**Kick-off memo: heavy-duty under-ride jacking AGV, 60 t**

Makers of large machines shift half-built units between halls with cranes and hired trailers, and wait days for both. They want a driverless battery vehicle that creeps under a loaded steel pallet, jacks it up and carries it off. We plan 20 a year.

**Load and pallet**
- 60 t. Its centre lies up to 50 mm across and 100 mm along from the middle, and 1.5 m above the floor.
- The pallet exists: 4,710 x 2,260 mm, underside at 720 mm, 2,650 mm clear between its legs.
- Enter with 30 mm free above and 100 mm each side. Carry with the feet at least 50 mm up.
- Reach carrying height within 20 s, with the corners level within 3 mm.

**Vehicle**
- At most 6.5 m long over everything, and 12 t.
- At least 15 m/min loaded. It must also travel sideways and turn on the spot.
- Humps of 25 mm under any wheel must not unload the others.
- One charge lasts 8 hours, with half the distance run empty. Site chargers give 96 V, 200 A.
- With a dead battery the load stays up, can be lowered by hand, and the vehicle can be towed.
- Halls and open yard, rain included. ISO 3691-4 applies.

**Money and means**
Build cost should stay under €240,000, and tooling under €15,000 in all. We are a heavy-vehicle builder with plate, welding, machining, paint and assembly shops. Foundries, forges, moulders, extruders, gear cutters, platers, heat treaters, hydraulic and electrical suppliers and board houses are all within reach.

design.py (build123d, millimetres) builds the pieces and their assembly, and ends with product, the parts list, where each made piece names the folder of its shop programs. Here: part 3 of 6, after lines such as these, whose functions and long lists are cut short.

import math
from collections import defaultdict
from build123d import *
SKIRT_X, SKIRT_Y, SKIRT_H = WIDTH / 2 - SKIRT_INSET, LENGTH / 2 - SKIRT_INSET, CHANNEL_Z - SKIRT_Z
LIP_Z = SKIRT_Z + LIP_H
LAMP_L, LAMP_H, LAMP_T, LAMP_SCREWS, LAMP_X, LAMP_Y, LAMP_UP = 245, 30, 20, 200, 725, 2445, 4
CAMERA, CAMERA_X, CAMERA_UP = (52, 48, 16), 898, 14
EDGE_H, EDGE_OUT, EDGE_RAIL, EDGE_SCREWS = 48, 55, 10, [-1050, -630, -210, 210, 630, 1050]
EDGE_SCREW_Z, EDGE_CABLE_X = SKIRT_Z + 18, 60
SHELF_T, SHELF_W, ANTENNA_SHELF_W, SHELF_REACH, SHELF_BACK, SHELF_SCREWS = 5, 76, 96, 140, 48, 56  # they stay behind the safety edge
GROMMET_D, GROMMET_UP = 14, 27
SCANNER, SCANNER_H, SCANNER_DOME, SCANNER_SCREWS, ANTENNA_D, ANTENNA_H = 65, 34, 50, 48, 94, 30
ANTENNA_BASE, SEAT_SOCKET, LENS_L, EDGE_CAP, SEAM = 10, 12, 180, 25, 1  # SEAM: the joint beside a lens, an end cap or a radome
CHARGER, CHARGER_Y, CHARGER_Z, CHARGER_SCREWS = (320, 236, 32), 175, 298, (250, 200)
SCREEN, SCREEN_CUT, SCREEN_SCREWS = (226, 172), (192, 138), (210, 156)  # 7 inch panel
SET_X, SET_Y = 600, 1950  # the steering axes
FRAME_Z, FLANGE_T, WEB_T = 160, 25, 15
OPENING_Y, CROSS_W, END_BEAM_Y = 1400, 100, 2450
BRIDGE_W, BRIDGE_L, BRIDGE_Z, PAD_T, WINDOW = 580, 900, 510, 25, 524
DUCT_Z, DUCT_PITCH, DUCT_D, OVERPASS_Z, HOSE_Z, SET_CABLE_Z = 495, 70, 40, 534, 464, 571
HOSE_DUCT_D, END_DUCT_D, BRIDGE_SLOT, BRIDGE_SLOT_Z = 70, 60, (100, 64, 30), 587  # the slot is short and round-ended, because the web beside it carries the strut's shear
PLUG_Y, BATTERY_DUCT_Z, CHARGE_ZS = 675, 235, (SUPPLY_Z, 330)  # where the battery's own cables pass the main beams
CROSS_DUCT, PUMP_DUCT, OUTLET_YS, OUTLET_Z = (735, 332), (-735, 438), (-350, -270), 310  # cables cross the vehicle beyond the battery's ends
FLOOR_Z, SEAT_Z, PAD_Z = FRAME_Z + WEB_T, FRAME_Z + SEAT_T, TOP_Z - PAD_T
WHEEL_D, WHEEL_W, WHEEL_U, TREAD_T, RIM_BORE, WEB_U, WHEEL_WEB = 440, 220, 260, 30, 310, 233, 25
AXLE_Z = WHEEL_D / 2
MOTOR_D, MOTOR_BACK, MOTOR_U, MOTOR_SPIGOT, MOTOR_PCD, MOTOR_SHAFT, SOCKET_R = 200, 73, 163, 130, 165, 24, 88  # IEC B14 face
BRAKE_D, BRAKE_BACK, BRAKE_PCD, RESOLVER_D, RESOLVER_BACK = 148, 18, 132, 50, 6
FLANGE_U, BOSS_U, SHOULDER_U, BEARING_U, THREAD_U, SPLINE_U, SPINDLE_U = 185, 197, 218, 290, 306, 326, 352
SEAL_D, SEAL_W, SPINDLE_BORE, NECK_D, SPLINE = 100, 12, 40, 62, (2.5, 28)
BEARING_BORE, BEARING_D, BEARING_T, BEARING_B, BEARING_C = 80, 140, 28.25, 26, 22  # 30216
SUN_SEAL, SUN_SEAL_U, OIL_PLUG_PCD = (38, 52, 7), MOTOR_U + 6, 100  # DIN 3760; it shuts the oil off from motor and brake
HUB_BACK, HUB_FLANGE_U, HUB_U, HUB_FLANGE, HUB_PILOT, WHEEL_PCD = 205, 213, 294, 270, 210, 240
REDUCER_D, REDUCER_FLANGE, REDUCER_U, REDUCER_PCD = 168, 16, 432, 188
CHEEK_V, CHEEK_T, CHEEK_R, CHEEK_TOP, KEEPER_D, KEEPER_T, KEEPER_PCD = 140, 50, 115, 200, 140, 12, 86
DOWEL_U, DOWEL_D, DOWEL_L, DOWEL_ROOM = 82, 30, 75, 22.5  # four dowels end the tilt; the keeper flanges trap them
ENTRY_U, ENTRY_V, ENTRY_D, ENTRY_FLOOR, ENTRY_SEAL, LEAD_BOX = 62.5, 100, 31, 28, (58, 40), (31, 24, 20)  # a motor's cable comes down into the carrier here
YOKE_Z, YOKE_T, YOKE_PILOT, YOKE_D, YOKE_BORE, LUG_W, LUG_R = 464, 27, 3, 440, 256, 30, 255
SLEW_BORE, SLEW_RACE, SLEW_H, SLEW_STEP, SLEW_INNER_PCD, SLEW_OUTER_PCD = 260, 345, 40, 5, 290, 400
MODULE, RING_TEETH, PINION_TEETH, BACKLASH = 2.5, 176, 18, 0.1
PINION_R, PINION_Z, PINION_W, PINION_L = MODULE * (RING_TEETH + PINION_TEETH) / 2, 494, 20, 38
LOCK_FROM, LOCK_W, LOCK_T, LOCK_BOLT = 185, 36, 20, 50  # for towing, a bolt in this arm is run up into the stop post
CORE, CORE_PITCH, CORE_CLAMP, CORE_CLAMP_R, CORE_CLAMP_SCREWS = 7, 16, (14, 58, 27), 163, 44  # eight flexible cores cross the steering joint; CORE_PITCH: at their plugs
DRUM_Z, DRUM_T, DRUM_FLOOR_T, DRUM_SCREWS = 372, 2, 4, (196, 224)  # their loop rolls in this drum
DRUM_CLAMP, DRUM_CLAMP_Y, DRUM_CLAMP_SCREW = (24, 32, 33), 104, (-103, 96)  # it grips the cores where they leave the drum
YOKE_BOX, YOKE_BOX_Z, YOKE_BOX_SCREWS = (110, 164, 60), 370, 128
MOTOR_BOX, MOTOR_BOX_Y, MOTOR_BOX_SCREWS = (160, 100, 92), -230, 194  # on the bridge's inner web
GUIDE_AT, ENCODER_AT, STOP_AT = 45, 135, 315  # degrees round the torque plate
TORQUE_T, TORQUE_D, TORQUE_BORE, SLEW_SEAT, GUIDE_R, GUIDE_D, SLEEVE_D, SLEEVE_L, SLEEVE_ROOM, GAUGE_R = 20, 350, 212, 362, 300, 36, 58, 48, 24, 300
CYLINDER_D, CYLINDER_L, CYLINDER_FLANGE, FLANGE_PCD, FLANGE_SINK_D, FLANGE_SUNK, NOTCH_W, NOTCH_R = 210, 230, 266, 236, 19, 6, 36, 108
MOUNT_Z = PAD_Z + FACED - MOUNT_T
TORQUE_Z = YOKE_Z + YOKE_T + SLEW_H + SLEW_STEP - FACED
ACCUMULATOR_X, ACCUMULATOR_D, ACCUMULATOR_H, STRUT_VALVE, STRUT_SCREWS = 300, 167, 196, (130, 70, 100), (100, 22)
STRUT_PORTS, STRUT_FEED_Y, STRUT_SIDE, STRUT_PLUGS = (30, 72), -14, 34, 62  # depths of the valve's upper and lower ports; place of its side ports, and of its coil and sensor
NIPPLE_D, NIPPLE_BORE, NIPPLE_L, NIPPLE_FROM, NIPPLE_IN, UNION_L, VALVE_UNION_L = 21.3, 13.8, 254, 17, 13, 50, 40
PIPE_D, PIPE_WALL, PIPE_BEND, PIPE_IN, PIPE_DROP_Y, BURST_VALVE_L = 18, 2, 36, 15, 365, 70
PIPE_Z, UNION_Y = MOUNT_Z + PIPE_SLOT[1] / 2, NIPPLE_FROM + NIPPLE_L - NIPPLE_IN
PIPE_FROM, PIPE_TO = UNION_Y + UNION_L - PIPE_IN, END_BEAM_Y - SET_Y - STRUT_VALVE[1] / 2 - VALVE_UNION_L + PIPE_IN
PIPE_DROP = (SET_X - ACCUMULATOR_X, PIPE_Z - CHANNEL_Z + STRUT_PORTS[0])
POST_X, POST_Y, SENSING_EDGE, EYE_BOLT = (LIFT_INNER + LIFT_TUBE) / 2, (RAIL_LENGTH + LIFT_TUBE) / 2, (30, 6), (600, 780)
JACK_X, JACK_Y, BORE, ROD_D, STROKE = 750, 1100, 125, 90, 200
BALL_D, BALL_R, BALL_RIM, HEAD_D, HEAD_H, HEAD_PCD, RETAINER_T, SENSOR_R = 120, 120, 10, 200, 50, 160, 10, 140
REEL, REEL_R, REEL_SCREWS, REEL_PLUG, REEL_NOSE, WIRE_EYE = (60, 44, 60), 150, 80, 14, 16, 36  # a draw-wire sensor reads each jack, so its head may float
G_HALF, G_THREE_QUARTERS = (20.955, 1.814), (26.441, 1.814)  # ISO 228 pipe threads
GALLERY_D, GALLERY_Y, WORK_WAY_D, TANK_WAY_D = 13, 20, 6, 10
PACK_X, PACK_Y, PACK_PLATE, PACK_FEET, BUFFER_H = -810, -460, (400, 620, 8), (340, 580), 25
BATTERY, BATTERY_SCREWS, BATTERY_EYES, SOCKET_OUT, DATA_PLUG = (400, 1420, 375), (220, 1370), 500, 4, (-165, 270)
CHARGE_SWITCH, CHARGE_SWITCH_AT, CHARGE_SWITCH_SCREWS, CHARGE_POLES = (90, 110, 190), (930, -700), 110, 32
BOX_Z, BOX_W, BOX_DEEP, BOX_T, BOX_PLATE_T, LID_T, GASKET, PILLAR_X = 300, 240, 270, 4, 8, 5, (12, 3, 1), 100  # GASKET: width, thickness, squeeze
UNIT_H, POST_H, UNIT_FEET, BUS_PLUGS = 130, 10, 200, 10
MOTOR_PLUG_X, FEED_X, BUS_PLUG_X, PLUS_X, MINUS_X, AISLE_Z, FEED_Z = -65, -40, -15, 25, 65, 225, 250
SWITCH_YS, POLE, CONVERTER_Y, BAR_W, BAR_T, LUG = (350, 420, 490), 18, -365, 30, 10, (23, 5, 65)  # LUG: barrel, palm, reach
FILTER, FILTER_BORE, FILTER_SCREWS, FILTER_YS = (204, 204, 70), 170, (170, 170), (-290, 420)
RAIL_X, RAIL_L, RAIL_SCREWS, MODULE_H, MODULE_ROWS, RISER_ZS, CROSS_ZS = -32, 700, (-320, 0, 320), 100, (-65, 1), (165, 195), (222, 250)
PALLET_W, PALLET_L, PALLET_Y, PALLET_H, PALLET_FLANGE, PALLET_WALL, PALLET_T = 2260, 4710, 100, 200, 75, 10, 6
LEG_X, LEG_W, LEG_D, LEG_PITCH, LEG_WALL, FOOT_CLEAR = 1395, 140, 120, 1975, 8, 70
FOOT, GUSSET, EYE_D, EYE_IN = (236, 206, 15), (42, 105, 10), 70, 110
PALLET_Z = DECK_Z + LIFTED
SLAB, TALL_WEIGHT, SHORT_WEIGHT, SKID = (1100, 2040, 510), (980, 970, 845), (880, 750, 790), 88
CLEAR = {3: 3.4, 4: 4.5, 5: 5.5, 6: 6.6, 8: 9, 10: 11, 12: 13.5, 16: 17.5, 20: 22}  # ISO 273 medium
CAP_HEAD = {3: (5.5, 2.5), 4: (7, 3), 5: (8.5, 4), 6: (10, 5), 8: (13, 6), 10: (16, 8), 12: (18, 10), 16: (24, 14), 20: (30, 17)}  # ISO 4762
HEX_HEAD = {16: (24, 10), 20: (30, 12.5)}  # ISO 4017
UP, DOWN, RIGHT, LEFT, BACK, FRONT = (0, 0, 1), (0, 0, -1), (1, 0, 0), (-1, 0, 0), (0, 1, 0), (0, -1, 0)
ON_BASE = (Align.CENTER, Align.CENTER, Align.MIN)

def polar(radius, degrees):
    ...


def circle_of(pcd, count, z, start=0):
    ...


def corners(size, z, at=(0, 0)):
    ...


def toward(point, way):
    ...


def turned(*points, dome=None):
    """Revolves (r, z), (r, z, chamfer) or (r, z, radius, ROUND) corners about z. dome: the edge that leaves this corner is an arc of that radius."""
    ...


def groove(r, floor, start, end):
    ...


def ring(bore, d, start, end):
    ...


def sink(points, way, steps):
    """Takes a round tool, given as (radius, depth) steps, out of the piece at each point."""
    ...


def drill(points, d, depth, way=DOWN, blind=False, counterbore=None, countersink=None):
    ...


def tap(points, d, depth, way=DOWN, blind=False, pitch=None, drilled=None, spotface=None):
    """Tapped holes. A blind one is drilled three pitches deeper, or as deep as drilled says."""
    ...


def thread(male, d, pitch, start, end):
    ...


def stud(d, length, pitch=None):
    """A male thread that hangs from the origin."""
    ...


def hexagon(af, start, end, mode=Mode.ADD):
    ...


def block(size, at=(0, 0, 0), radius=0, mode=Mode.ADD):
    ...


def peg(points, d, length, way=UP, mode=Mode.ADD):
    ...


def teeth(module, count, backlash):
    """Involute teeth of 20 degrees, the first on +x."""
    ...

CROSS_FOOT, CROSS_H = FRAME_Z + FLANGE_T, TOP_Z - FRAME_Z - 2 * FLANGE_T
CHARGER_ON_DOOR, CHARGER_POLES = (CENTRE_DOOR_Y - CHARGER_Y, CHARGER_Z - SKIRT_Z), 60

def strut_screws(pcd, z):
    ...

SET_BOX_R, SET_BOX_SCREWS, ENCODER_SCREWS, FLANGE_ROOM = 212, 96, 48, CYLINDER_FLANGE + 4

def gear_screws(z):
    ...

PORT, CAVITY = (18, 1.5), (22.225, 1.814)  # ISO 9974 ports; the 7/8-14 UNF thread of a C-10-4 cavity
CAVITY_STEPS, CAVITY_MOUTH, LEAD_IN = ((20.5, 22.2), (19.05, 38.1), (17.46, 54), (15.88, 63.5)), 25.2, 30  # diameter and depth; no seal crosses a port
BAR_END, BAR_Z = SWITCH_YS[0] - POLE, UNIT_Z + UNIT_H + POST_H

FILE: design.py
# ---------------------------------------------------------------- standard parts

def make_cap_screw(d, length):
    head, key = CAP_HEAD[d]
    with BuildPart() as screw:
        turned((0, -length), (d / 2, -length, min(0.12 * d, 0.6)), (d / 2, 0), (head / 2, 0), (head / 2, d, d / 10), (0, d))
        hexagon(key, 0.45 * d, d, Mode.SUBTRACT)
    return screw.part


def make_hex_bolt(d, length):
    with BuildPart() as bolt:
        stud(d, length)
        hexagon(HEX_HEAD[d][0], 0, HEX_HEAD[d][1])
    return bolt.part


def make_button_screw(d, length):
    head, high, key = {4: (7.6, 2.2, 2.5), 6: (10.5, 3.3, 4)}[d]  # ISO 7380
    with BuildPart() as screw:
        turned((0, -length), (d / 2, -length, 0.1 * d), (d / 2, 0), (head / 2, 0), (head / 2, 0.15 * high), (0.42 * head, 0.6 * high), (0.65 * key, high), (0, high))
        hexagon(key, 0.4 * high, high, Mode.SUBTRACT)
    return screw.part


def make_countersunk_screw(d, length):
    head, key = 2.24 * d, {6: 4, 12: 8}[d]  # ISO 10642
    with BuildPart() as screw:
        turned((0, -length), (d / 2, -length, 0.1 * d), (d / 2, (d - head) / 2), (head / 2, 0), (0, 0))
        hexagon(key, -0.44 * d, 0, Mode.SUBTRACT)
    return screw.part


def make_oil_plug():
    with BuildPart() as plug:  # DIN 906
        stud(14, 10, 1.5)
        hexagon(7, -5, 0, Mode.SUBTRACT)
    return plug.part


def make_way_plug():
    with BuildPart() as plug:
        turned((0, -6.5), (WORK_WAY_D / 2 + 0.02, -6.5, 0.4), (WORK_WAY_D / 2 + 0.02, 0), (0, 0))
    return plug.part


def make_cable_lug():
    """The barrel lies at +y."""
    d, palm, reach = LUG
    with BuildPart() as lug:
        block((d + 3, 36, palm), (0, 5, 0), 4)
        peg([(0, 20, d / 2)], d, reach - 20, BACK)
        peg([(0, 0, 0)], 8.4, palm, mode=Mode.SUBTRACT)
    return lug.part


def make_gasket(span):
    wide, t, _ = GASKET
    w, long, middle = BOX_W + 4, span[1] - span[0] + 4, sum(span) / 2
    with BuildPart() as gasket:
        block((w, long, t), (0, middle, -t), 4)
        block((w - 2 * wide, long - 2 * wide, t), (0, middle, -t), mode=Mode.SUBTRACT)
    return gasket.part


def make_strip(length):
    with BuildPart() as strip:
        block((length, *SENSING_EDGE))
    return strip.part


def make_set_screw():
    with BuildPart() as screw:  # ISO 4026 M4x8
        stud(4, 8)
        hexagon(2, -3, 0, Mode.SUBTRACT)
    return screw.part


def make_nut(d, af, high):
    with BuildPart() as nut:
        hexagon(af, 0, high)
        tap([(0, 0, high)], d, high)
    return nut.part


def make_dowel():
    r = DOWEL_D / 2 + 0.01
    with BuildPart() as pin:  # ISO 8735, m6
        turned((0, 0), (r, 0, 2), (r, DOWEL_L, 2), (0, DOWEL_L))
        tap([(0, 0, DOWEL_L)], 20, 30, blind=True)
    return pin.part


def make_standoff(d, af, high, stud_l):
    with BuildPart() as part:
        hexagon(af, 0, high)
        stud(d, stud_l)
        tap([(0, 0, high)], d, 2 * d)
    return part.part


def make_grease_nipple():
    with BuildPart() as nipple:  # DIN 71412 A
        stud(12, 6.5, 1)
        hexagon(14, 0, 3)
        turned((0, 3), (2.4, 3), (2.4, 6.5), (3.25, 8), (2, 10.5), (0, 10.5))
    return nipple.part


def make_o_ring(bore, cord):
    with BuildPart() as seal:
        Torus((bore + cord) / 2, cord / 2)
    return seal.part


def make_band(bore, d, high):
    with BuildPart() as band:
        ring(bore, d, 0, high)
    return band.part


def make_lip_seal(bore, d, high, squeeze=0.4):
    """Its lips open to +z; the inner one is drawn free, into its shaft."""
    r, wide = bore / 2, (d - bore) / 2
    with BuildPart() as seal:
        turned((r, 0), (r + wide, 0), (r + wide, high), (r + 0.75 * wide, high), (r + wide / 2, 0.45 * high), (r + 0.25 * wide, high), (r - squeeze, high), (r - squeeze, 0.6 * high))
    return seal.part


def make_fitting(size, af, bore=9, nipple=(17, 30)):
    with BuildPart() as fitting:
        stud(size[0], 12, size[1])
        peg([(0, 0, 0)], af + 1, 3)
        hexagon(af, 3, 11)
        if bore:
            peg([(0, 0, 0)], *nipple)
            peg([(0, 0, -12)], bore, nipple[1] + 12, mode=Mode.SUBTRACT)
    return fitting.part


def make_gland(d, cable):
    with BuildPart() as gland:
        stud(d, 8, 1.5)
        hexagon(d + 4, 0, 5)
        turned((0, 5), (d / 2 + 1.5, 5), (d / 2 + 1.5, 24, 2), (0, 24))
        peg([(0, 0, -8)], cable + 0.2, 32, mode=Mode.SUBTRACT)
    return gland.part


def make_grommet(d, wall, rubber=2):
    """It lines a round hole through this much wall; its flange bears on the XY plane."""
    r = d / 2
    with BuildPart() as grommet:
        turned((r - rubber, -wall - 3), (r - 1, -wall - 3), (r + 0.6, -wall - 0.5), (r + 0.6, -wall), (r, -wall), (r, 0), (r + 3, 0), (r + 3, 2, 1), (r - rubber, 2))
    return grommet.part


def make_edging(opening, wall):
    w, h, radius = opening
    with BuildPart() as edging:
        block((w + 20, h + 20, wall + 6), (0, 0, -3), radius + 10)
        block((w + 30, h + 30, wall), mode=Mode.SUBTRACT)
        block((w, h, wall), radius=radius)
        block((w - 8, h - 8, wall + 6), (0, 0, -3), radius - 4, Mode.SUBTRACT)
    return edging.part


BEARING_ANGLE, ROLLER_LEAN, ROLLER_APEX, ROLLER_S, ROLLERS = 15.996, 14.195, -202.961, 224.28, 21  # 30216


def make_bearing_cup():
    race = lambda z: 0.04 + (z - ROLLER_APEX) * math.tan(math.radians(BEARING_ANGLE))
    with BuildPart() as cup:
        turned((race(0), 0), (BEARING_D / 2, 0, 1.5), (BEARING_D / 2, BEARING_C), (race(BEARING_C), BEARING_C))
    return cup.part


def make_bearing_cone():
    taper = math.radians(BEARING_ANGLE - ROLLER_LEAN)
    race = lambda z: 0.05 + (z - ROLLER_APEX) * math.tan(math.radians(ROLLER_LEAN) - taper)
    long, front, low, high = 0.68 * BEARING_B, BEARING_T - BEARING_B, BEARING_T - 0.87 * BEARING_B, BEARING_T - 0.19 * BEARING_B
    with BuildPart() as cone:
        turned((BEARING_BORE / 2, front), (race(low) + 1.7, front), (race(low) + 1.7, low), (race(low) + 0.3, low), (race(high) + 0.3, high), (race(high) + 5, high), (race(high) + 5, BEARING_T), (BEARING_BORE / 2, BEARING_T, 2))
        with Locations(*[Rot(0, 0, 360 * k / ROLLERS) * Pos(0, 0, ROLLER_APEX) * Rot(0, ROLLER_LEAN, 0) * Pos(0, 0, ROLLER_S) for k in range(ROLLERS)]):
            Cone((ROLLER_S - long / 2) * math.tan(taper), (ROLLER_S + long / 2) * math.tan(taper), long)
    return cone.part


def make_lock_nut(bore, d, high, slot):
    """DIN 981; its bevelled face is the XY plane."""
    with BuildPart() as nut:
        turned((bore / 2, 0), (0.45 * d, 0), (d / 2, 3), (d / 2, high), (bore / 2, high))
        with PolarLocations(d / 2, 4):
            Box(2 * slot[1], slot[0], high, align=ON_BASE, mode=Mode.SUBTRACT)
        thread(False, bore, 2, (0, 0, 0), (0, 0, high))
    return nut.part


# ---------------------------------------------------------------- bought units of the wheel sets

STATOR, AIR_GAP_R, SHAFT_END = (90, 86, 140), 65, 200  # radius, from, to


def make_motor_case():
    r, start, end = STATOR
    with BuildPart() as case:
        turned((12.55, MOTOR_BACK), (MOTOR_D / 2, MOTOR_BACK, 1), (MOTOR_D / 2, MOTOR_U, 1), (MOTOR_SPIGOT / 2 - 0.02, MOTOR_U), (MOTOR_SPIGOT / 2 - 0.02, MOTOR_U + 3.5, 0.8),
               (15.05, MOTOR_U + 3.5), (15.05, end), (r, end), (r, start), (12.55, start))
        block(LEAD_BOX, (ENTRY_V + 8 - LEAD_BOX[0] / 2, 0, MOTOR_BACK - LEAD_BOX[2]), 2)  # its short leads end in the yoke's box
        peg([(*polar(SOCKET_R, 135), MOTOR_BACK)], 16, 4, DOWN)
        tap(circle_of(MOTOR_PCD, 4, MOTOR_U), 10, 19)
        tap(circle_of(BRAKE_PCD, 3, MOTOR_BACK), 6, 12, UP)
    return case.part


def make_motor_rotor():
    _, start, end = STATOR
    with BuildPart() as rotor:
        turned((0, RESOLVER_BACK + 3), (4, RESOLVER_BACK + 3), (4, 30), (12.5, 30, 1), (12.5, start + 0.1), (20, start + 0.1), (20, start + 4), (AIR_GAP_R - 0.5, start + 4), (AIR_GAP_R - 0.5, end - 4),
               (20, end - 4), (20, end - 0.1), (15, end - 0.1), (15, MOTOR_U + 4), (MOTOR_SHAFT / 2, MOTOR_U + 4), (MOTOR_SHAFT / 2, SHAFT_END, 1), (0, SHAFT_END))
        block((8, 8, 28), (MOTOR_SHAFT / 2 - 1, 0, SHAFT_END - 30))  # DIN 6885 keys
        block((8, 8, 20), (11.5, 0, MOTOR_BACK - 23))
    return rotor.part


def make_brake_magnet():
    with BuildPart() as magnet:
        turned((22, BRAKE_BACK), (BRAKE_D / 2, BRAKE_BACK, 1), (BRAKE_D / 2, MOTOR_BACK - 19), (70, MOTOR_BACK - 19), (70, MOTOR_BACK - 18), (BRAKE_D / 2, MOTOR_BACK - 18), (BRAKE_D / 2, MOTOR_BACK - 10), (22, MOTOR_BACK - 10))
        peg(circle_of(BRAKE_PCD, 3, MOTOR_BACK), 11, 12, DOWN)
        drill(circle_of(BRAKE_PCD, 3, MOTOR_BACK), 6.4, MOTOR_BACK - BRAKE_BACK)
        tap(circle_of(RESOLVER_D + 12, 2, BRAKE_BACK, 90), 3, 8, UP)
    return magnet.part


def make_brake_disc():
    with BuildPart() as disc:
        turned((12.5, MOTOR_BACK - 25), (21, MOTOR_BACK - 25), (21, MOTOR_BACK - 9.9), (58, MOTOR_BACK - 9.9), (58, MOTOR_BACK - 0.1), (12.5, MOTOR_BACK - 0.1))
        block((8.6, 8, 25), (11.5, 0, MOTOR_BACK - 25), mode=Mode.SUBTRACT)
    return disc.part


def make_motor_encoder():
    with BuildPart() as encoder:
        peg([(0, 0, RESOLVER_BACK)], RESOLVER_D, BRAKE_BACK - RESOLVER_BACK)
        block((16, RESOLVER_D + 22, 3), (0, 0, BRAKE_BACK - 3), 4)
        peg([(0, 0, RESOLVER_BACK + 2)], 9, BRAKE_BACK, mode=Mode.SUBTRACT)
        drill(circle_of(RESOLVER_D + 12, 2, BRAKE_BACK, 90), CLEAR[3], 3)
    return encoder.part


FLANGE_RING = (148, 3)


def make_reducer_housing():
    r, lid, pilot, seal = REDUCER_D / 2, REDUCER_U - 12, BEARING_D / 2 - 0.05, FLANGE_RING[0] / 2
    with BuildPart() as housing:
        turned((64, HUB_U - 4), (pilot, HUB_U - 4, 1), (pilot, HUB_U), (seal - 0.5, HUB_U), (seal - 0.5, HUB_U + 2.3), (seal + 3.6, HUB_U + 2.3), (seal + 3.6, HUB_U), (HUB_PILOT / 2 - 1, HUB_U),
               (HUB_PILOT / 2 - 1, HUB_U + REDUCER_FLANGE, 1), (r, HUB_U + REDUCER_FLANGE), (r, REDUCER_U, 6), (0, REDUCER_U), (0, lid + 7), (11.05, lid + 7), (11.05, lid), (72, lid), (72, HUB_U + REDUCER_FLANGE), (64, HUB_U + REDUCER_FLANGE))
        drill(circle_of(REDUCER_PCD, 10, HUB_U + REDUCER_FLANGE, 18), CLEAR[12], REDUCER_FLANGE)
        tap(circle_of(OIL_PLUG_PCD, 2, REDUCER_U), 14, REDUCER_U - lid, pitch=1.5)  # to fill, check and drain the oil
    return housing.part


def make_reducer_carrier():
    with BuildPart() as carrier:
        turned((0, SPLINE_U), (46, SPLINE_U), (46, SPINDLE_U), (71.9, SPINDLE_U), (71.9, SPINDLE_U + 10), (0, SPINDLE_U + 10))
        extrude(Pos(0, 0, SPLINE_U) * teeth(SPLINE[0] + 0.01, SPLINE[1], 0), amount=SPINDLE_U - SPLINE_U, mode=Mode.SUBTRACT)
        peg([(0, 0, SPLINE_U)], SPLINE[0] * (SPLINE[1] - 2) + 0.5, SPINDLE_U - SPLINE_U, mode=Mode.SUBTRACT)
        peg(circle_of(98, 4, SPINDLE_U + 10), 44, 32)
        peg([(0, 0, SPINDLE_U + 42)], 136, 5)
        peg(circle_of(84, 3, SPINDLE_U + 47), 54, 20.5)
        peg([(0, 0, SPLINE_U)], 28, REDUCER_U - SPLINE_U, mode=Mode.SUBTRACT)
    return carrier.part


def make_reducer_sun():
    start = MOTOR_U + 4
    with BuildPart() as sun:
        turned((MOTOR_SHAFT / 2, start, 0.5), (SUN_SEAL[0] / 2, start, 1.5), (SUN_SEAL[0] / 2, SHAFT_END + 10), (11, SHAFT_END + 16), (11, SPINDLE_U + 48), (14.5, SPINDLE_U + 48), (14.5, REDUCER_U - 13), (11, REDUCER_U - 13),
               (11, REDUCER_U - 5.5), (0, REDUCER_U - 5.5), (0, SHAFT_END + 1), (MOTOR_SHAFT / 2, SHAFT_END + 1))
        block((8.6, 8, SHAFT_END - start), (MOTOR_SHAFT / 2 - 1, 0, start), mode=Mode.SUBTRACT)
    return sun.part


def make_wheel_core():
    r, rim, start, end = WHEEL_D / 2 - TREAD_T, RIM_BORE / 2, WHEEL_U - WHEEL_W / 2, WHEEL_U + WHEEL_W / 2
    with BuildPart() as core:
        turned((rim, start, 3), (r, start), (r, end), (rim, end, 3), (rim, WEB_U + WHEEL_WEB, 8), (HUB_PILOT / 2, WEB_U + WHEEL_WEB), (HUB_PILOT / 2, WEB_U, 1), (rim, WEB_U, 8))
        drill(circle_of(WHEEL_PCD, 10, WEB_U + WHEEL_WEB), CLEAR[16], WHEEL_WEB)
    return core.part


def make_wheel_tread():
    r, start, end = WHEEL_D / 2, WHEEL_U - WHEEL_W / 2, WHEEL_U + WHEEL_W / 2
    with BuildPart() as tread:
        turned((r - TREAD_T, start), (r, start, 8), (r, end, 8), (r - TREAD_T, end))
    return tread.part


def raceway(play):
    r, z = SLEW_RACE / 2 + play, (SLEW_H + SLEW_STEP) / 2
    return [(r, z - 10), (r + 10, z), (r, z + 10)]


def make_slewing_inner():
    top = SLEW_H + SLEW_STEP
    with BuildPart() as inner:
        turned((SLEW_BORE / 2, SLEW_STEP, 1), (SLEW_RACE / 2, SLEW_STEP), *raceway(0), (SLEW_RACE / 2, top), (SLEW_BORE / 2, top, 1))
        tap(strut_screws(SLEW_INNER_PCD, top), 12, 26, blind=True)
    return inner.part


def make_slewing_gear():
    r = SLEW_RACE / 2 + 0.06
    with BuildPart() as outer:
        extrude(teeth(MODULE, RING_TEETH, BACKLASH), amount=SLEW_H)
        sink([(0, 0, 0)], UP, [(r, 0), *raceway(0.06), (r, SLEW_H)])
        drill(gear_screws(SLEW_H), CLEAR[12], SLEW_H, counterbore=(20, 13))
    return outer.part


def make_steering_encoder():
    with BuildPart() as encoder:
        turned((5.05, -4), (10, -4), (10, 0), (18, 0), (18, 28, 1.5), (0, 28), (0, 20.1), (5.05, 20.1))
        for s in (-1, 1):
            block((16, 14, 3), (s * (ENCODER_SCREWS / 2 - 2), 0, 0), 3)
        drill(circle_of(ENCODER_SCREWS, 2, 3), CLEAR[4], 3)
    return encoder.part


def make_encoder_shaft():
    end = PINION_Z - TORQUE_Z - TORQUE_T
    with BuildPart() as shaft:
        turned((0, end), (5, end, 0.5), (5, 20), (0, 20))
        block((1, 10, PINION_L), (5, 0, end), mode=Mode.SUBTRACT)
    return shaft.part


def make_barrel_sensor(d, below, above):
    with BuildPart() as sensor:
        stud(d, below, 1)
        hexagon(d + 5, 0, 4)
        peg([(0, 0, 4)], d, above - 4)
    return sensor.part


def housed(size, screws, d, foot=4):
    """A case on a foot that two screws hold, this far apart along x."""
    block(size, radius=4)
    block((screws + 2.4 * d, min(size[1], 40), foot), radius=3)
    drill([(s * screws / 2, 0, foot) for s in (-1, 1)], CLEAR[d], foot)


def make_unit(size, screws, d, sockets=(), way=UP):
    with BuildPart() as unit:
        housed(size, screws, d)
        if sockets:
            peg(sockets, 12, 8, way)
    return unit.part


CORES = [(layer - 1.5, column - 0.5) for layer in range(4) for column in (0, 1)]  # places in the bundle: three phases and a signal cable for each motor
MOTOR_BOX_CORES, MOTOR_BOX_INLETS, MOTOR_BOX_RELEASE = 54, (10, 50), (-40, 25)
LOOP_R, LOOP_TOP, LOOP_BOTTOM = (CYLINDER_D + YOKE_BORE) / 4, TORQUE_Z + FLANGE_SUNK - 12 - 2 * CORE, DRUM_Z + 2 * CORE

def motor_box_socket(layer, column):
    return MOTOR_BOX[0] / 2, column * CORE_PITCH, MOTOR_BOX_CORES + layer * CORE_PITCH


def yoke_box_socket(layer, column):
    return LOOP_BOTTOM - YOKE_BOX_Z - layer * CORE_PITCH, -YOKE_BOX[1] / 2, YOKE_BOX[2] / 2 + column * CORE_PITCH


def make_motor_box():
    """The drives' cables and the release line come in at its face; the loop's cores plug in at +x."""
    with BuildPart() as box:
        housed(MOTOR_BOX, MOTOR_BOX_SCREWS, 6)
        peg([motor_box_socket(*core) for core in CORES], 12, 8, RIGHT)
        peg([(x, 0, MOTOR_BOX[2]) for x in MOTOR_BOX_INLETS], 28, 8)
        peg([(MOTOR_BOX_RELEASE[0], s * MOTOR_BOX_RELEASE[1], MOTOR_BOX[2]) for s in (-1, 1)], 16, 8)
    return box.part


def make_drum_clamp():
    """Its origin is its screw."""
    bundle = (-LOOP_R - DRUM_CLAMP_SCREW[0], DRUM_CLAMP_Y - DRUM_CLAMP_SCREW[1], 0)
    with BuildPart() as clamp:
        block(DRUM_CLAMP, bundle, 3)
        peg([(0, 0, 0)], 12, DRUM_CLAMP[2])
        block((2 * CORE, DRUM_CLAMP[1], 4 * CORE), bundle, mode=Mode.SUBTRACT)
        tap([(0, 0, 0)], 5, 14, UP, True)
    return clamp.part


def make_core_clamp():
    with BuildPart() as clamp:
        block(CORE_CLAMP, radius=3)
        block((CORE_CLAMP[0], 4 * CORE, 2 * CORE), (0, 0, SET_CABLE_Z - TORQUE_Z - TORQUE_T - CORE), mode=Mode.SUBTRACT)
        drill(circle_of(CORE_CLAMP_SCREWS, 2, CORE_CLAMP[2], 90), CLEAR[4], CORE_CLAMP[2], counterbore=(8, 5))
    return clamp.part


def make_pipe_nipple():
    (d, pitch), bore, threaded = G_HALF, NIPPLE_BORE / 2, NIPPLE_IN + 4
    with BuildPart() as nipple:
        turned((bore, 0), (d / 2, 0, 1), *groove(d / 2, NIPPLE_D / 2, threaded, NIPPLE_L - threaded), (d / 2, NIPPLE_L, 1), (bore, NIPPLE_L))
        for start in (0, NIPPLE_L - threaded):
            thread(True, d, pitch, (0, 0, start), (0, 0, start + threaded))
    return nipple.part


def pipe_end(length):
    """The body and nut of an ISO 8434-1 cutting-ring fitting, 18 L."""
    with BuildPart() as end:
        hexagon(27, 0, length - 26)
        peg([(0, 0, 0)], 26, length)
        hexagon(32, length - 18, length)
        sink([(0, 0, length)], DOWN, [(PIPE_D / 2, 0), (PIPE_D / 2, PIPE_IN), (PIPE_D / 2 - PIPE_WALL, PIPE_IN), (PIPE_D / 2 - PIPE_WALL, length)])
    return end.part


def make_pipe_union():
    with BuildPart() as union:
        add(pipe_end(UNION_L))
        tap([(0, 0, 0)], G_HALF[0], NIPPLE_IN + 4, UP, pitch=G_HALF[1])
    return union.part


def side_ports(side):
    """The strut valve's feed and its tank port; both go right through it, and the far side is plugged."""
    return [(side * STRUT_VALVE[0] / 2, STRUT_FEED_Y, depth) for depth in STRUT_PORTS]


def make_strut_valve():
    """The strut's pipe comes in at -y, above the link port, and is always open to accumulator and relief; coil and sensor lie at +y."""
    (_, wide, high), (pipe, link), (foot_x, foot_y) = STRUT_VALVE, STRUT_PORTS, STRUT_SCREWS
    with BuildPart() as valve:
        block((2 * foot_x + 24, wide - 2 * foot_y, 14), (0, foot_y, 0), 6)
        block(STRUT_VALVE)
        add(toward((0, -wide / 2, pipe), FRONT) * pipe_end(VALVE_UNION_L))
        peg([(STRUT_SIDE, wide / 2, STRUT_PLUGS)], 36, 62, BACK)
        tap([(-STRUT_SIDE, wide / 2, STRUT_PLUGS)], PORT[0], 14, FRONT, True, PORT[1])
        for side in (-1, 1):
            tap(side_ports(side), PORT[0], 14, (-side, 0, 0), True, PORT[1])
        for port, inward in (((0, -wide / 2, link), BACK), ((0, 0, high), DOWN)):
            tap([port], G_THREE_QUARTERS[0], 17, inward, pitch=G_THREE_QUARTERS[1])
        drill([(s * foot_x, foot_y, 14) for s in (-1, 1)], CLEAR[10], 14)
    return valve.part


def make_accumulator():
    with BuildPart() as part:
        peg([(0, 0, 18)], ACCUMULATOR_D, ACCUMULATOR_H - 36)
        fillet(part.edges().filter_by(GeomType.CIRCLE), 58)
        stud(G_THREE_QUARTERS[0], 14, G_THREE_QUARTERS[1])
        hexagon(41, 0, 18)
        peg([(0, 0, ACCUMULATOR_H)], 30, 18, DOWN)  # gas valve
    return part.part


# ---------------------------------------------------------------- bought units of the lift and the supply

VALVE_PILOT, TEE_PILOT, PILOT_NIPPLE = 27, (20, 26), (11, 24)  # height of the pilot port; height and reach of the tee's nipple
VALVE_BLOCK, VALVE_TOP, LOWERING_UP = (50, 100, 44), 80, 26


def make_holding_valve():
    """A banjo bolt holds it with the pilot port, at +y, looking up. The hand pump's line, over the hose end, opens its bypass."""
    with BuildPart() as valve:
        stud(G_HALF[0], 12, G_HALF[1])
        peg([(0, 0, 0)], 28, 6)
        block(VALVE_BLOCK, (0, VALVE_TOP - VALVE_BLOCK[1] / 2, 6), 3)
        hexagon(27, 50, 57)
        peg([(0, 0, 50)], 17, 16)
        peg([(0, LOWERING_UP, 50)], 10, 16)
        peg([(0, 0, -12)], 9, 78, mode=Mode.SUBTRACT)
        tap([(0, VALVE_TOP, VALVE_PILOT)], 10, 13, FRONT, pitch=1)
    return valve.part


def make_pilot_tee():
    with BuildPart() as tee:
        add(make_fitting(G_HALF, 27))
        peg([(5, 0, TEE_PILOT[0])], 11, TEE_PILOT[1] - 5, RIGHT)
        peg([(0, 0, TEE_PILOT[0])], 4, TEE_PILOT[1], RIGHT, Mode.SUBTRACT)
    return tee.part


def make_lift_sensor():
    """The jack stands at -y."""
    with BuildPart() as sensor:
        housed(REEL, REEL_SCREWS, 6)
        peg([(0, SENSOR_R - REEL_R, REEL[2])], 12, REEL_NOSE)
        peg([(0, REEL_PLUG, REEL[2])], 12, 8)
    return sensor.part


def make_wire_eye():
    with BuildPart() as eye:  # DIN 580 M8
        stud(8, 13)
        peg([(0, 0, 0)], 20, 6)
        peg([(-4, 0, WIRE_EYE / 2 + 1)], WIRE_EYE - 2, 8, RIGHT)
        peg([(-4, 0, WIRE_EYE / 2 + 1)], 20, 8, RIGHT, Mode.SUBTRACT)
    return eye.part


COIL_ZS, COIL_H, COIL_PLUG = (35, 87), 50, 36  # a coil for each way of the spool, with its plug at -y


def make_cartridge_valve():
    with BuildPart() as valve:
        stud(CAVITY[0], 12, CAVITY[1])
        peg([(0, 0, -12)], CAVITY_STEPS[-1][0] - 2, CAVITY_STEPS[-1][1] - 14, DOWN)
        for (_, top), (d, _) in zip(CAVITY_STEPS, CAVITY_STEPS[1:]):
            peg([(0, 0, -top - 2)], d - 0.02, 5, DOWN)  # a land with its seal
        hexagon(27, 0, 10)
        peg([(0, 0, 10)], 16, COIL_ZS[1] + COIL_H / 2 + 2)
        peg([(0, 0, z - COIL_H / 2) for z in COIL_ZS], 38, COIL_H)
        peg([(0, 0, z) for z in COIL_ZS], 14, COIL_PLUG, FRONT)
        hexagon(22, COIL_ZS[1] + COIL_H / 2, COIL_ZS[1] + COIL_H / 2 + 8)
    return valve.part


def make_pressure_sensor():
    with BuildPart() as sensor:
        stud(PORT[0], 12, PORT[1])
        hexagon(24, 0, 10)
        turned((0, 10), (11, 10), (11, 50, 1), (6, 50), (6, 62), (0, 62))
    return sensor.part


def make_buffer():
    with BuildPart() as part:
        stud(10, 12)
        turned((0, 0), (20, 0), (20, 3), (18, 3), (18, BUFFER_H - 3), (20, BUFFER_H - 3), (20, BUFFER_H), (0, BUFFER_H))
        tap([(0, 0, BUFFER_H)], 10, 14)
    return part.part


PACK_Z = FLOOR_Z + BUFFER_H
PUMP_AXIS, PUMP_PLUG, PUMP_FACE = (95, 104), (95, -70, PUMP_DUCT[1] - PACK_Z), 145
OUTLETS = [(PUMP_FACE, y - PACK_Y, OUTLET_Z + s * 20 - PACK_Z) for y in OUTLET_YS for s in (1, -1)]  # pressure over return, for the front and for the rear
SERVICE_HEAD, SERVICE_X, SERVICE_Y, FILTER_THREAD = (90, 44, 232), -150, 292, (19.05, 1.588)  # 3/4-16 UNF
HAND_PUMP_AT, RETURN_FILTER_AT, FILL_AT, SIGHT_GLASS_AT = [(SERVICE_X, y, z) for y, z in ((SERVICE_Y, 42), (312, 105), (SERVICE_Y, 172), (SERVICE_Y, 215))]
LOWERING_PORTS = [(SERVICE_X + SERVICE_HEAD[0], SERVICE_Y, 140 - 20 * k) for k in range(4)]


def make_power_pack():
    """The service head on the tank's end stands in the left door's opening, and faces it."""
    (x, z), breather = PUMP_AXIS, (-100, 240, 244)
    with BuildPart() as pack:
        block(PACK_PLATE, radius=12)
        block((190, 540, 240), (-100, 0, PACK_PLATE[2]), 14)
        peg([breather], 44, 36)
        block((184, 534, 234), (-100, 0, PACK_PLATE[2] + 3), 11, Mode.SUBTRACT)
        peg([breather], 6, 36, mode=Mode.SUBTRACT)
        block(SERVICE_HEAD, (SERVICE_X + SERVICE_HEAD[0] / 2, SERVICE_Y, PACK_PLATE[2]))
        peg([RETURN_FILTER_AT], 76, 30, RIGHT)
        peg([SIGHT_GLASS_AT], 30, 8, LEFT)
        peg(LOWERING_PORTS, 10, 16, RIGHT)
        tap([HAND_PUMP_AT, FILL_AT], G_HALF[0], 16, RIGHT, pitch=G_HALF[1])
        tap([RETURN_FILTER_AT], FILTER_THREAD[0], 16, RIGHT, pitch=FILTER_THREAD[1])
        drill(corners(PACK_FEET, PACK_PLATE[2]), CLEAR[10], PACK_PLATE[2])
        peg([(x, -270, z)], 170, 300, BACK)
        for y in range(-230, 0, 24):
            peg([(x, y, z)], 182, 8, BACK)
        block((150, 220, 40), (x, -120, PACK_PLATE[2]))
        block((80, 80, PUMP_PLUG[2] + 25 - z), (x, PUMP_PLUG[1] + 40, z), 8)
        peg([(x, 30, z)], 140, 50, BACK)
        block((2 * (PUMP_FACE - x), 140, 110), (x, 150, z - 50), 10)
        peg([(x, 150, z)], 30, x + 5, LEFT)  # suction pipe
        tap(OUTLETS, PORT[0], 14, LEFT, True, PORT[1])
    return pack.part


def make_return_filter():
    with BuildPart() as can:
        stud(FILTER_THREAD[0], 12, FILTER_THREAD[1])
        turned((0, 0), (38, 0, 2), (38, 100, 8), (0, 100))
    return can.part


def make_hand_pump():
    """Its lever is put into the socket at its end; the collar is its release valve."""
    with BuildPart() as pump:
        stud(G_HALF[0], 12, G_HALF[1])
        turned((0, 0), (15, 0), *groove(15, 18, 66, 80), (15, 90, 2), (11, 90), (11, 130, 1), (8, 130), (8, 95), (0, 95))
        hexagon(32, 50, 62)
    return pump.part


def charge_sockets(frame_z):
    """Height and diameter of the sockets for both poles, and for the pilot between them."""
    return [(frame_z - CHARGE_POLES / 2, 20), (frame_z, 8), (frame_z + CHARGE_POLES / 2, 20)]


def make_battery():
    w, long, high = BATTERY
    with BuildPart() as battery:
        block(BATTERY, radius=10)
        for x, y, z in corners(BATTERY_SCREWS, 8):
            block((50, long - BATTERY_SCREWS[1], high), (x, y, z), mode=Mode.SUBTRACT)
        for s in (-1, 1):
            block((70, 14, 60), (0, s * BATTERY_EYES / 2, high), 3)
            peg([(0, s * BATTERY_EYES / 2 - 7, high + 28)], 34, 14, BACK, Mode.SUBTRACT)  # lifting eye
            peg([(w / 2, s * PLUG_Y, BATTERY_DUCT_Z - FRAME_Z)], 32, SOCKET_OUT, RIGHT)
            for z, d in charge_sockets(CHARGE_ZS[s > 0]):
                peg([(s * w / 2, -s * PLUG_Y, z - FRAME_Z)], d, SOCKET_OUT, (s, 0, 0))
        peg([(DATA_PLUG[0], long / 2, DATA_PLUG[1] - FRAME_Z)], 14, SOCKET_OUT, BACK)
        drill(corners(BATTERY_SCREWS, 8), CLEAR[12], 8)
    return battery.part


def make_charge_contactor():
    with BuildPart() as unit:
        housed(CHARGE_SWITCH, CHARGE_SWITCH_SCREWS, 8)
        for s, level in zip((-1, 1), CHARGE_ZS):
            for z, d in charge_sockets(level):
                peg([(0, s * CHARGE_SWITCH[1] / 2, z - FLOOR_Z)], d, SOCKET_OUT, (0, s, 0))
    return unit.part


def poles(points):
    peg([(x, y, UNIT_H) for x, y in points], 18, POST_H)
    tap([(x, y, UNIT_H + POST_H) for x, y in points], 8, 23)


def make_servo_drive():
    with BuildPart() as drive:
        housed((180, 60, UNIT_H), UNIT_FEET, 5)
        peg([(MOTOR_PLUG_X, 0, UNIT_H)], 24, 12)
        peg([(BUS_PLUG_X, s * BUS_PLUGS, UNIT_H) for s in (-1, 1)], 12, 8)
        poles([(PLUS_X, 0), (MINUS_X, 0)])
    return drive.part


def make_power_switch(coil):
    with BuildPart() as switch:
        housed((90, 60, UNIT_H), UNIT_FEET, 5)
        peg([(BUS_PLUG_X, s * BUS_PLUGS, UNIT_H) for s in (-1, 1)[:1 + coil]], 12, 8)
        poles([(PLUS_X, -POLE), (PLUS_X, POLE)])
    return switch.part


CONVERTER_PLUGS = dict(inlet=(BUS_PLUG_X, -25), chain=(BUS_PLUG_X, 25), feed=(FEED_X, 0), fan=(PLUS_X, 5))


def make_converter():
    with BuildPart() as converter:
        housed((180, 96, UNIT_H), UNIT_FEET, 5)
        peg([(x, y, UNIT_H) for x, y in CONVERTER_PLUGS.values()], 12, 8)
        poles([(MINUS_X, -BAR_END - CONVERTER_Y)])
    return converter.part


def make_filter(fan):
    """A louvred hood; its back lies on the XY plane."""
    w, long, high = FILTER
    with BuildPart() as hood:
        block(FILTER, radius=8)
        peg([(0, 0, 0)], FILTER_BORE, high - 3, mode=Mode.SUBTRACT)
        with Locations((0, 0, high)), GridLocations(11, 0, 15, 1):
            Box(7, FILTER_BORE, 8, mode=Mode.SUBTRACT)
        tap(corners(FILTER_SCREWS, 0), 5, 10, UP)
        if fan:
            peg([(0, 0, 0)], 70, 45)
            block((6, FILTER_BORE + 2, 5))
            with Locations(*[Rot(0, 0, 72 * k) * Pos(56, 0, 27) * Rot(35, 0, 0) for k in range(5)]):
                Box(50, 44, 2)
    return hood.part


RAIL_H = 7.5  # EN 60715 top-hat rail, 35 wide


def make_din_rail():
    with BuildPart() as rail:
        block((27, RAIL_L, RAIL_H))
        block((35, RAIL_L, 1), (0, 0, RAIL_H - 1))
        block((25, RAIL_L, RAIL_H), (0, 0, 1), mode=Mode.SUBTRACT)
        drill([(0, y, 1) for y in RAIL_SCREWS], CLEAR[5], 1)
    return rail.part


def make_module(pitches):
    long = pitches * DUCT_PITCH - 4
    with BuildPart() as module:
        block((110, long, MODULE_H), (0, 0, RAIL_H), 3)
        with BuildSketch(Plane.XZ):
            for s in (-1, 1):
                Polygon(*[(s * x, z) for x, z in ((17.55, RAIL_H), (17.55, RAIL_H - 1.05), (17, RAIL_H - 1.05), (17.55, 3), (19, 3), (19, RAIL_H))][::s], align=None)
        extrude(amount=long / 2 - 10, both=True)
        peg([(x - RAIL_X, (k - (pitches - 1) / 2) * DUCT_PITCH, RAIL_H + MODULE_H) for x in MODULE_ROWS for k in range(pitches)], 14, 8)
    return module.part


# ---------------------------------------------------------------- bought fittings of the body

def make_lamp():
    with BuildPart() as lamp:
        with BuildSketch():
            SlotOverall(LAMP_L, LAMP_H)
        extrude(amount=LAMP_T)
        fillet(lamp.edges().group_by(Axis.Z)[-1], 7)
        with BuildSketch(mode=Mode.PRIVATE) as lens:
            RectangleRounded(LAMP_H, 2 * LAMP_T, 7)
        cap_seams(lens.sketch, LENS_L)
        drill([(s * LAMP_SCREWS / 2, 0, LAMP_T) for s in (-1, 1)], CLEAR[5], LAMP_T, counterbore=(10, 8))
    return lamp.part


def make_camera():
    with BuildPart() as camera:
        block(CAMERA, radius=4)
        peg([(0, 0, CAMERA[2] - 1)], 22, 1, mode=Mode.SUBTRACT)
        tap([(s * 18, 0, 0) for s in (-1, 1)], 5, 10, UP)
    return camera.part


EDGE_L, EDGE_RAIL_H = 2 * SKIRT_X, 38


def make_edge_rail():
    """Its back is the XZ plane, and the screws lie along x."""
    with BuildPart() as rail:
        block((EDGE_L - 20, EDGE_RAIL, EDGE_RAIL_H), (0, -EDGE_RAIL / 2, -12))
        tap([(x, 0, 0) for x in EDGE_SCREWS], 6, EDGE_RAIL, FRONT)
    return rail.part


def cap_seams(section, apart):
    """The joints of two end caps, this far apart along x, round a section that lies in the YZ plane."""
    with BuildSketch(*[Plane.YZ.offset(s * apart / 2) for s in (-1, 1)], mode=Mode.PRIVATE) as seams:
        add(section)
        inside = offset(amount=-SEAM, mode=Mode.PRIVATE)
        offset(amount=SEAM)
        add(inside, mode=Mode.SUBTRACT)
    extrude(seams.sketch, amount=SEAM / 2, both=True, mode=Mode.SUBTRACT)


def make_edge_rubber():
    top = LIP_Z - EDGE_SCREW_Z
    with BuildPart() as rubber:
        with BuildSketch(Plane.YZ) as section:
            Polygon((0, top), (-20, top), (-EDGE_OUT - 4, top - 30), (-EDGE_OUT + 12, top - EDGE_H), (0, top - EDGE_H), align=None)
            fillet(section.vertices().sort_by(Axis.X)[:3], 11)
        extrude(amount=EDGE_L / 2, both=True)
        cap_seams(section.sketch_local, EDGE_L - 2 * EDGE_CAP)
        block((EDGE_L - 20, EDGE_RAIL, EDGE_RAIL_H), (0, -EDGE_RAIL / 2, -12), mode=Mode.SUBTRACT)
        block((EDGE_L - 20, 22, 20), (0, -EDGE_RAIL - 11, -8), mode=Mode.SUBTRACT)  # switching chamber
    return rubber.part


def make_stop_body():
    with BuildPart() as body:
        stud(22, 13, 1.5)
        turned((0, 0), (14.75, 0), (14.75, 11, 1), (9.15, 11), (9.15, 5), (0, 5))
    return body.part


def make_stop_head():
    with BuildPart() as head:
        turned((0, 10), (9.15, 10), (9.15, 20), (15, 20, 1), (15, 39, 5), (0, 39))
    return head.part


def make_stop_nut():
    with BuildPart() as nut:
        ring(22, 29, -8, -2)
        thread(False, 22, 1.5, (0, 0, -8), (0, 0, -2))
    return nut.part


def make_stop_contacts():
    with BuildPart() as contacts:
        block((29.5, 29.5, 6), (0, 0, -19), 2)
        block((20, 38, 28), (0, 0, -47))
    return contacts.part


def make_scanner():
    with BuildPart() as scanner:
        block((SCANNER, SCANNER, SCANNER_H), radius=8)
        with Locations((0, 0, SCANNER_H + 2)):
            Sphere(SCANNER_DOME / 2)
        peg([(0, SCANNER / 2, GROMMET_UP - SHELF_T)], 14, SEAT_SOCKET, BACK)
        tap([(s * SCANNER_SCREWS / 2, 0, 0) for s in (-1, 1)], 4, 9, UP)
    return scanner.part


def make_antenna():
    with BuildPart() as antenna:
        Cylinder(ANTENNA_D / 2, ANTENNA_H, align=ON_BASE)
        fillet(antenna.edges().group_by(Axis.Z)[-1], 7)
        with BuildSketch(Plane.XY.offset(ANTENNA_BASE)):
            Circle(ANTENNA_D / 2)
            Circle(ANTENNA_D / 2 - SEAM, mode=Mode.SUBTRACT)
        extrude(amount=SEAM, mode=Mode.SUBTRACT)
        peg([(0, 0, GROMMET_UP - SHELF_T)], 11, ANTENNA_D / 2 + SEAT_SOCKET, BACK)
        tap([(s * SCANNER_SCREWS / 2, 0, 0) for s in (-1, 1)], 4, 9, UP)
    return antenna.part


CHARGER_BARS = [(0, s * 42, CHARGER[2] - 6) for s in (-1, 1)]


def make_charging_plate():
    with BuildPart() as part:
        block(CHARGER)
        chamfer(part.edges().filter_by(Axis.Y).group_by(Axis.Z)[-1], 22)
        for p in CHARGER_BARS:
            block((240, 56, 6), p, 4, Mode.SUBTRACT)
        peg([(s * CHARGER_POLES / 2, 0, 0) for s in (-1, 1)], 20, 20, DOWN)
        peg([(0, 0, 0)], 8, 20, DOWN)
        drill(corners(CHARGER_SCREWS, CHARGER[2]), CLEAR[6], CHARGER[2], counterbore=(11, 14))
    return part.part


def make_charging_bar():
    with BuildPart() as bar:
        block((240, 56, 7), radius=4)
    return bar.part


def make_touchscreen():
    with BuildPart() as screen:
        block((*SCREEN, 5), radius=6)
        block((154, 86, 1), (0, 0, 4), mode=Mode.SUBTRACT)
        block((SCREEN_CUT[0] - 2, SCREEN_CUT[1] - 2, 45), (0, 0, -45))
        drill(corners(SCREEN_SCREWS, 5), CLEAR[4], 5)
    return screen.part


def make_key_switch():
    with BuildPart() as switch:
        stud(22, 40, 1.5)
        turned((0, 0), (15, 0), (15, 12, 2), (0, 12))
        block((3, 20, 14), (0, 0, 12), 1)
    return switch.part


def make_release_socket():
    with BuildPart() as socket:
        stud(22, 40, 1.5)
        turned((0, 0), (16, 0), (16, 18, 2), (0, 18))
    return socket.part


def make_door_unit(knob):
    with BuildPart() as unit:
        block((100, 100, 5), radius=8)
        peg([(0, 0, 5)], 80, 55, DOWN)
        peg([(0, 0, 5)], 72, 8)
        if knob:
            block((16, 66, 14), (0, 0, 13), 6)
        else:
            peg([(s * 16, 0, -12) for s in (-1, 1)], 20, 25, mode=Mode.SUBTRACT)
        drill(corners((80, 80), 5), CLEAR[6], 5)
    return unit.part


# ---------------------------------------------------------------- the load: a pallet and its test weights

def make_pallet():
    """Its underside is the XY plane."""
    web = (PALLET_W - 2 * PALLET_FLANGE, PALLET_L - 2 * PALLET_FLANGE)
    with BuildPart() as pallet:
        block((PALLET_W, PALLET_L, PALLET_H + PALLET_T))
        with BuildSketch(Plane.XY.offset(PALLET_WALL)):
            Rectangle(PALLET_W, PALLET_L)
            Rectangle(*[size + 2 * PALLET_WALL for size in web], mode=Mode.SUBTRACT)
            with GridLocations(0, LEG_PITCH, 1, 3):
                Rectangle(PALLET_W, LEG_D, mode=Mode.SUBTRACT)
        extrude(amount=PALLET_H - 2 * PALLET_WALL, mode=Mode.SUBTRACT)
        with BuildSketch():
            Rectangle(*web)
            with GridLocations(0, LEG_PITCH / 2, 1, 5):
                Rectangle(PALLET_W, 2 * PALLET_WALL, mode=Mode.SUBTRACT)  # joists
        extrude(amount=PALLET_H, mode=Mode.SUBTRACT)
        for s in (-1, 1):
            eyes = [(s * PALLET_W / 2, y, PALLET_H / 2 + 20) for y in (EYE_IN - PALLET_L / 2, PALLET_L / 2 - EYE_IN)]
            peg(eyes, EYE_D, PALLET_FLANGE, (-s, 0, 0))
            peg(eyes, EYE_D - 16, PALLET_FLANGE, (-s, 0, 0), Mode.SUBTRACT)
    return pallet.part


def make_pallet_leg():
    """It stands on the XY plane, and its arm reaches to -x."""
    high, (w, h, t) = PALLET_Z - FOOT_CLEAR, GUSSET
    arm = LEG_X + LEG_W / 2 - PALLET_W / 2
    with BuildPart() as leg:
        block(FOOT, radius=20)
        block((LEG_W, LEG_D, high), radius=1.5 * LEG_WALL)
        with BuildSketch(Plane.YZ.offset(LEG_W / 2)) as section:  # the arm is a tube, open at its outer end
            with Locations((0, high + PALLET_H / 2)):
                RectangleRounded(LEG_D, PALLET_H, 1.5 * LEG_WALL)
                RectangleRounded(LEG_D - 2 * LEG_WALL, PALLET_H - 2 * LEG_WALL, LEG_WALL / 2, mode=Mode.SUBTRACT)
        extrude(section.sketch, amount=-arm)
        block((LEG_W - 2 * LEG_WALL, LEG_D - 2 * LEG_WALL, high), (0, 0, FOOT[2]), mode=Mode.SUBTRACT)
        for plane, face in ((Plane.XZ, LEG_W / 2), (Plane.YZ, LEG_D / 2)):
            with BuildSketch(plane):
                for s in (-1, 1):
                    Polygon(*[(s * (face + x), FOOT[2] + z) for x, z in ((0, 0), (w, 0), (w, 12), (12, h), (0, h))][::s], align=None)
            extrude(amount=t / 2, both=True)
    return leg.part


def make_slab_weight():
    w, long, high = SLAB
    with BuildPart() as slab:
        block(SLAB)
        for s in (-1, 1):
            block((94, 94, 90), (s * (w / 2 - 42), 42 - long / 2, high - 62))
            for y in (-650, -390, 390, 650):
                block((90, 165, 80), (s * (w / 2 - 45), y, high - 135), mode=Mode.SUBTRACT)  # sling pockets
            block((170, 30, 68), (s * 365, 15 - long / 2, high - 128), mode=Mode.SUBTRACT)
    return slab.part


def make_block_weight(size, skids):
    w, long, high = size
    with BuildPart() as weight:
        block((w - 16, long - 16, high))
        for x, y, _ in corners((w - 70, long - 70), 0):
            block((70, 70, high), (x, y, 0))
            with Locations(Location((x + math.copysign(62, x), y, high - 90), (90, 0, 0))):
                Torus(36, 10)
        for x, skid in skids:
            for s in (-1, 1):
                block((skid, 110, SKID), (x, s * (long / 2 - 63), high))
                block((skid, 94, SKID - 16), (x, s * (long / 2 - 63), high + 8), mode=Mode.SUBTRACT)
                block((100, 8, 110), (x, s * (long / 2 - 4), high - 55))
    return weight.part


# ---------------------------------------------------------------- places

def at(x, y, z, z_dir=UP, x_dir=RIGHT):
    return Location(Plane((x, y, z), x_dir, z_dir))


def wall_x(x, y, z, t):
    return at(x - t / 2, y, z, RIGHT, BACK)


def wall_y(x, y, z, t):
    return at(x, y + t / 2, z, FRONT)


def cross_panels(*xs):
    return each(TWICE, *[wall_y(x, WEB_T / 2 - OPENING_Y - CROSS_W, CROSS_FOOT, WEB_T) for x in xs])


def each(frames, *places):
    return [f * (p if isinstance(p, Location) else Pos(*p)) for f in frames for p in places]


def under(points):
    return [toward(p, DOWN) for p in points]


def spot(frame, point):
    return tuple(round(v, 3) for v in (frame * Pos(*point)).position)


def way(frame, direction):
    return tuple(round(v, 4) for v in (frame * Pos(*direction)).position - frame.position)


TWICE = [Location(), Rot(0, 0, 180)]  # front and rear, or right and left
SIGNS = (-1, 1)
QUARTERS = [(sx, sy) for sy in SIGNS for sx in SIGNS]
SET_NAMES = ["front left", "front right", "rear left", "rear right"]
WHEEL_NAMES = [f"{n} {side}" for n in SET_NAMES for side in ("inner", "outer")]
SETS = [Pos(sx * SET_X, sy * SET_Y) * TWICE[sx < 0] for sx, sy in QUARTERS]
BRIDGES = [Pos(sx * SET_X, sy * SET_Y) * TWICE[sy < 0] for sx, sy in QUARTERS]
MOUNTS = each(BRIDGES, (0, 0, MOUNT_Z))
PIPES = [at(sx * SET_X, sy * (SET_Y + PIPE_FROM), PIPE_Z, (0, sy, 0), (-sx * PIPE_DROP[0], 0, -PIPE_DROP[1])) for sx, sy in QUARTERS]
MOTOR_BOXES = [at(sx * (SET_X - BRIDGE_W / 2), sy * (SET_Y + MOTOR_BOX_Y), BRIDGE_SLOT_Z, (-sx, 0, 0), (0, sy, 0)) for sx, sy in QUARTERS]
YOKE_BOXES = each(SETS, at(0, CHEEK_V + CHEEK_T, YOKE_BOX_Z, BACK, UP))
LOCK_ARMS = each(SETS, Pos(0, 0, YOKE_Z - LOCK_T) * Rot(0, 0, STOP_AT))
TORQUE_TOPS = each(SETS, (0, 0, TORQUE_Z + TORQUE_T))
STOP_ARMS = each(TORQUE_TOPS, Rot(0, 0, STOP_AT))
CORE_CLAMPS = each(TORQUE_TOPS, (-CORE_CLAMP_R, 0))
SLEWS = each(SETS, (0, 0, YOKE_Z + YOKE_T))
ENCODERS = each(TORQUE_TOPS, Location(polar(PINION_R, ENCODER_AT), ENCODER_AT + 180))
ENCODER_SHAFTS = each(ENCODERS, Rot(0, 0, 180 / PINION_TEETH))
PINIONS = each(ENCODER_SHAFTS, (0, 0, PINION_Z - TORQUE_Z - TORQUE_T))
SET_BOXES = each(TORQUE_TOPS, Location(polar(SET_BOX_R, GUIDE_AT), GUIDE_AT))
TRUNNIONS = each(SETS, *[at(0, 0, AXLE_Z, (0, s, 0), (-s, 0, 0)) for s in SIGNS])
KEEPERS = each(TRUNNIONS, Pos(0, 0, CHEEK_V + CHEEK_T) * Rot(0, 0, 90))
CARRIERS = each(SETS, at(0, 0, AXLE_Z, LEFT, UP))
AXLES = each(SETS, *[at(0, 0, AXLE_Z, (s, 0, 0), BACK) for s in SIGNS])
JACKS = [Pos(sx * JACK_X, sy * JACK_Y) * TWICE[sy < 0] for sx, sy in QUARTERS]
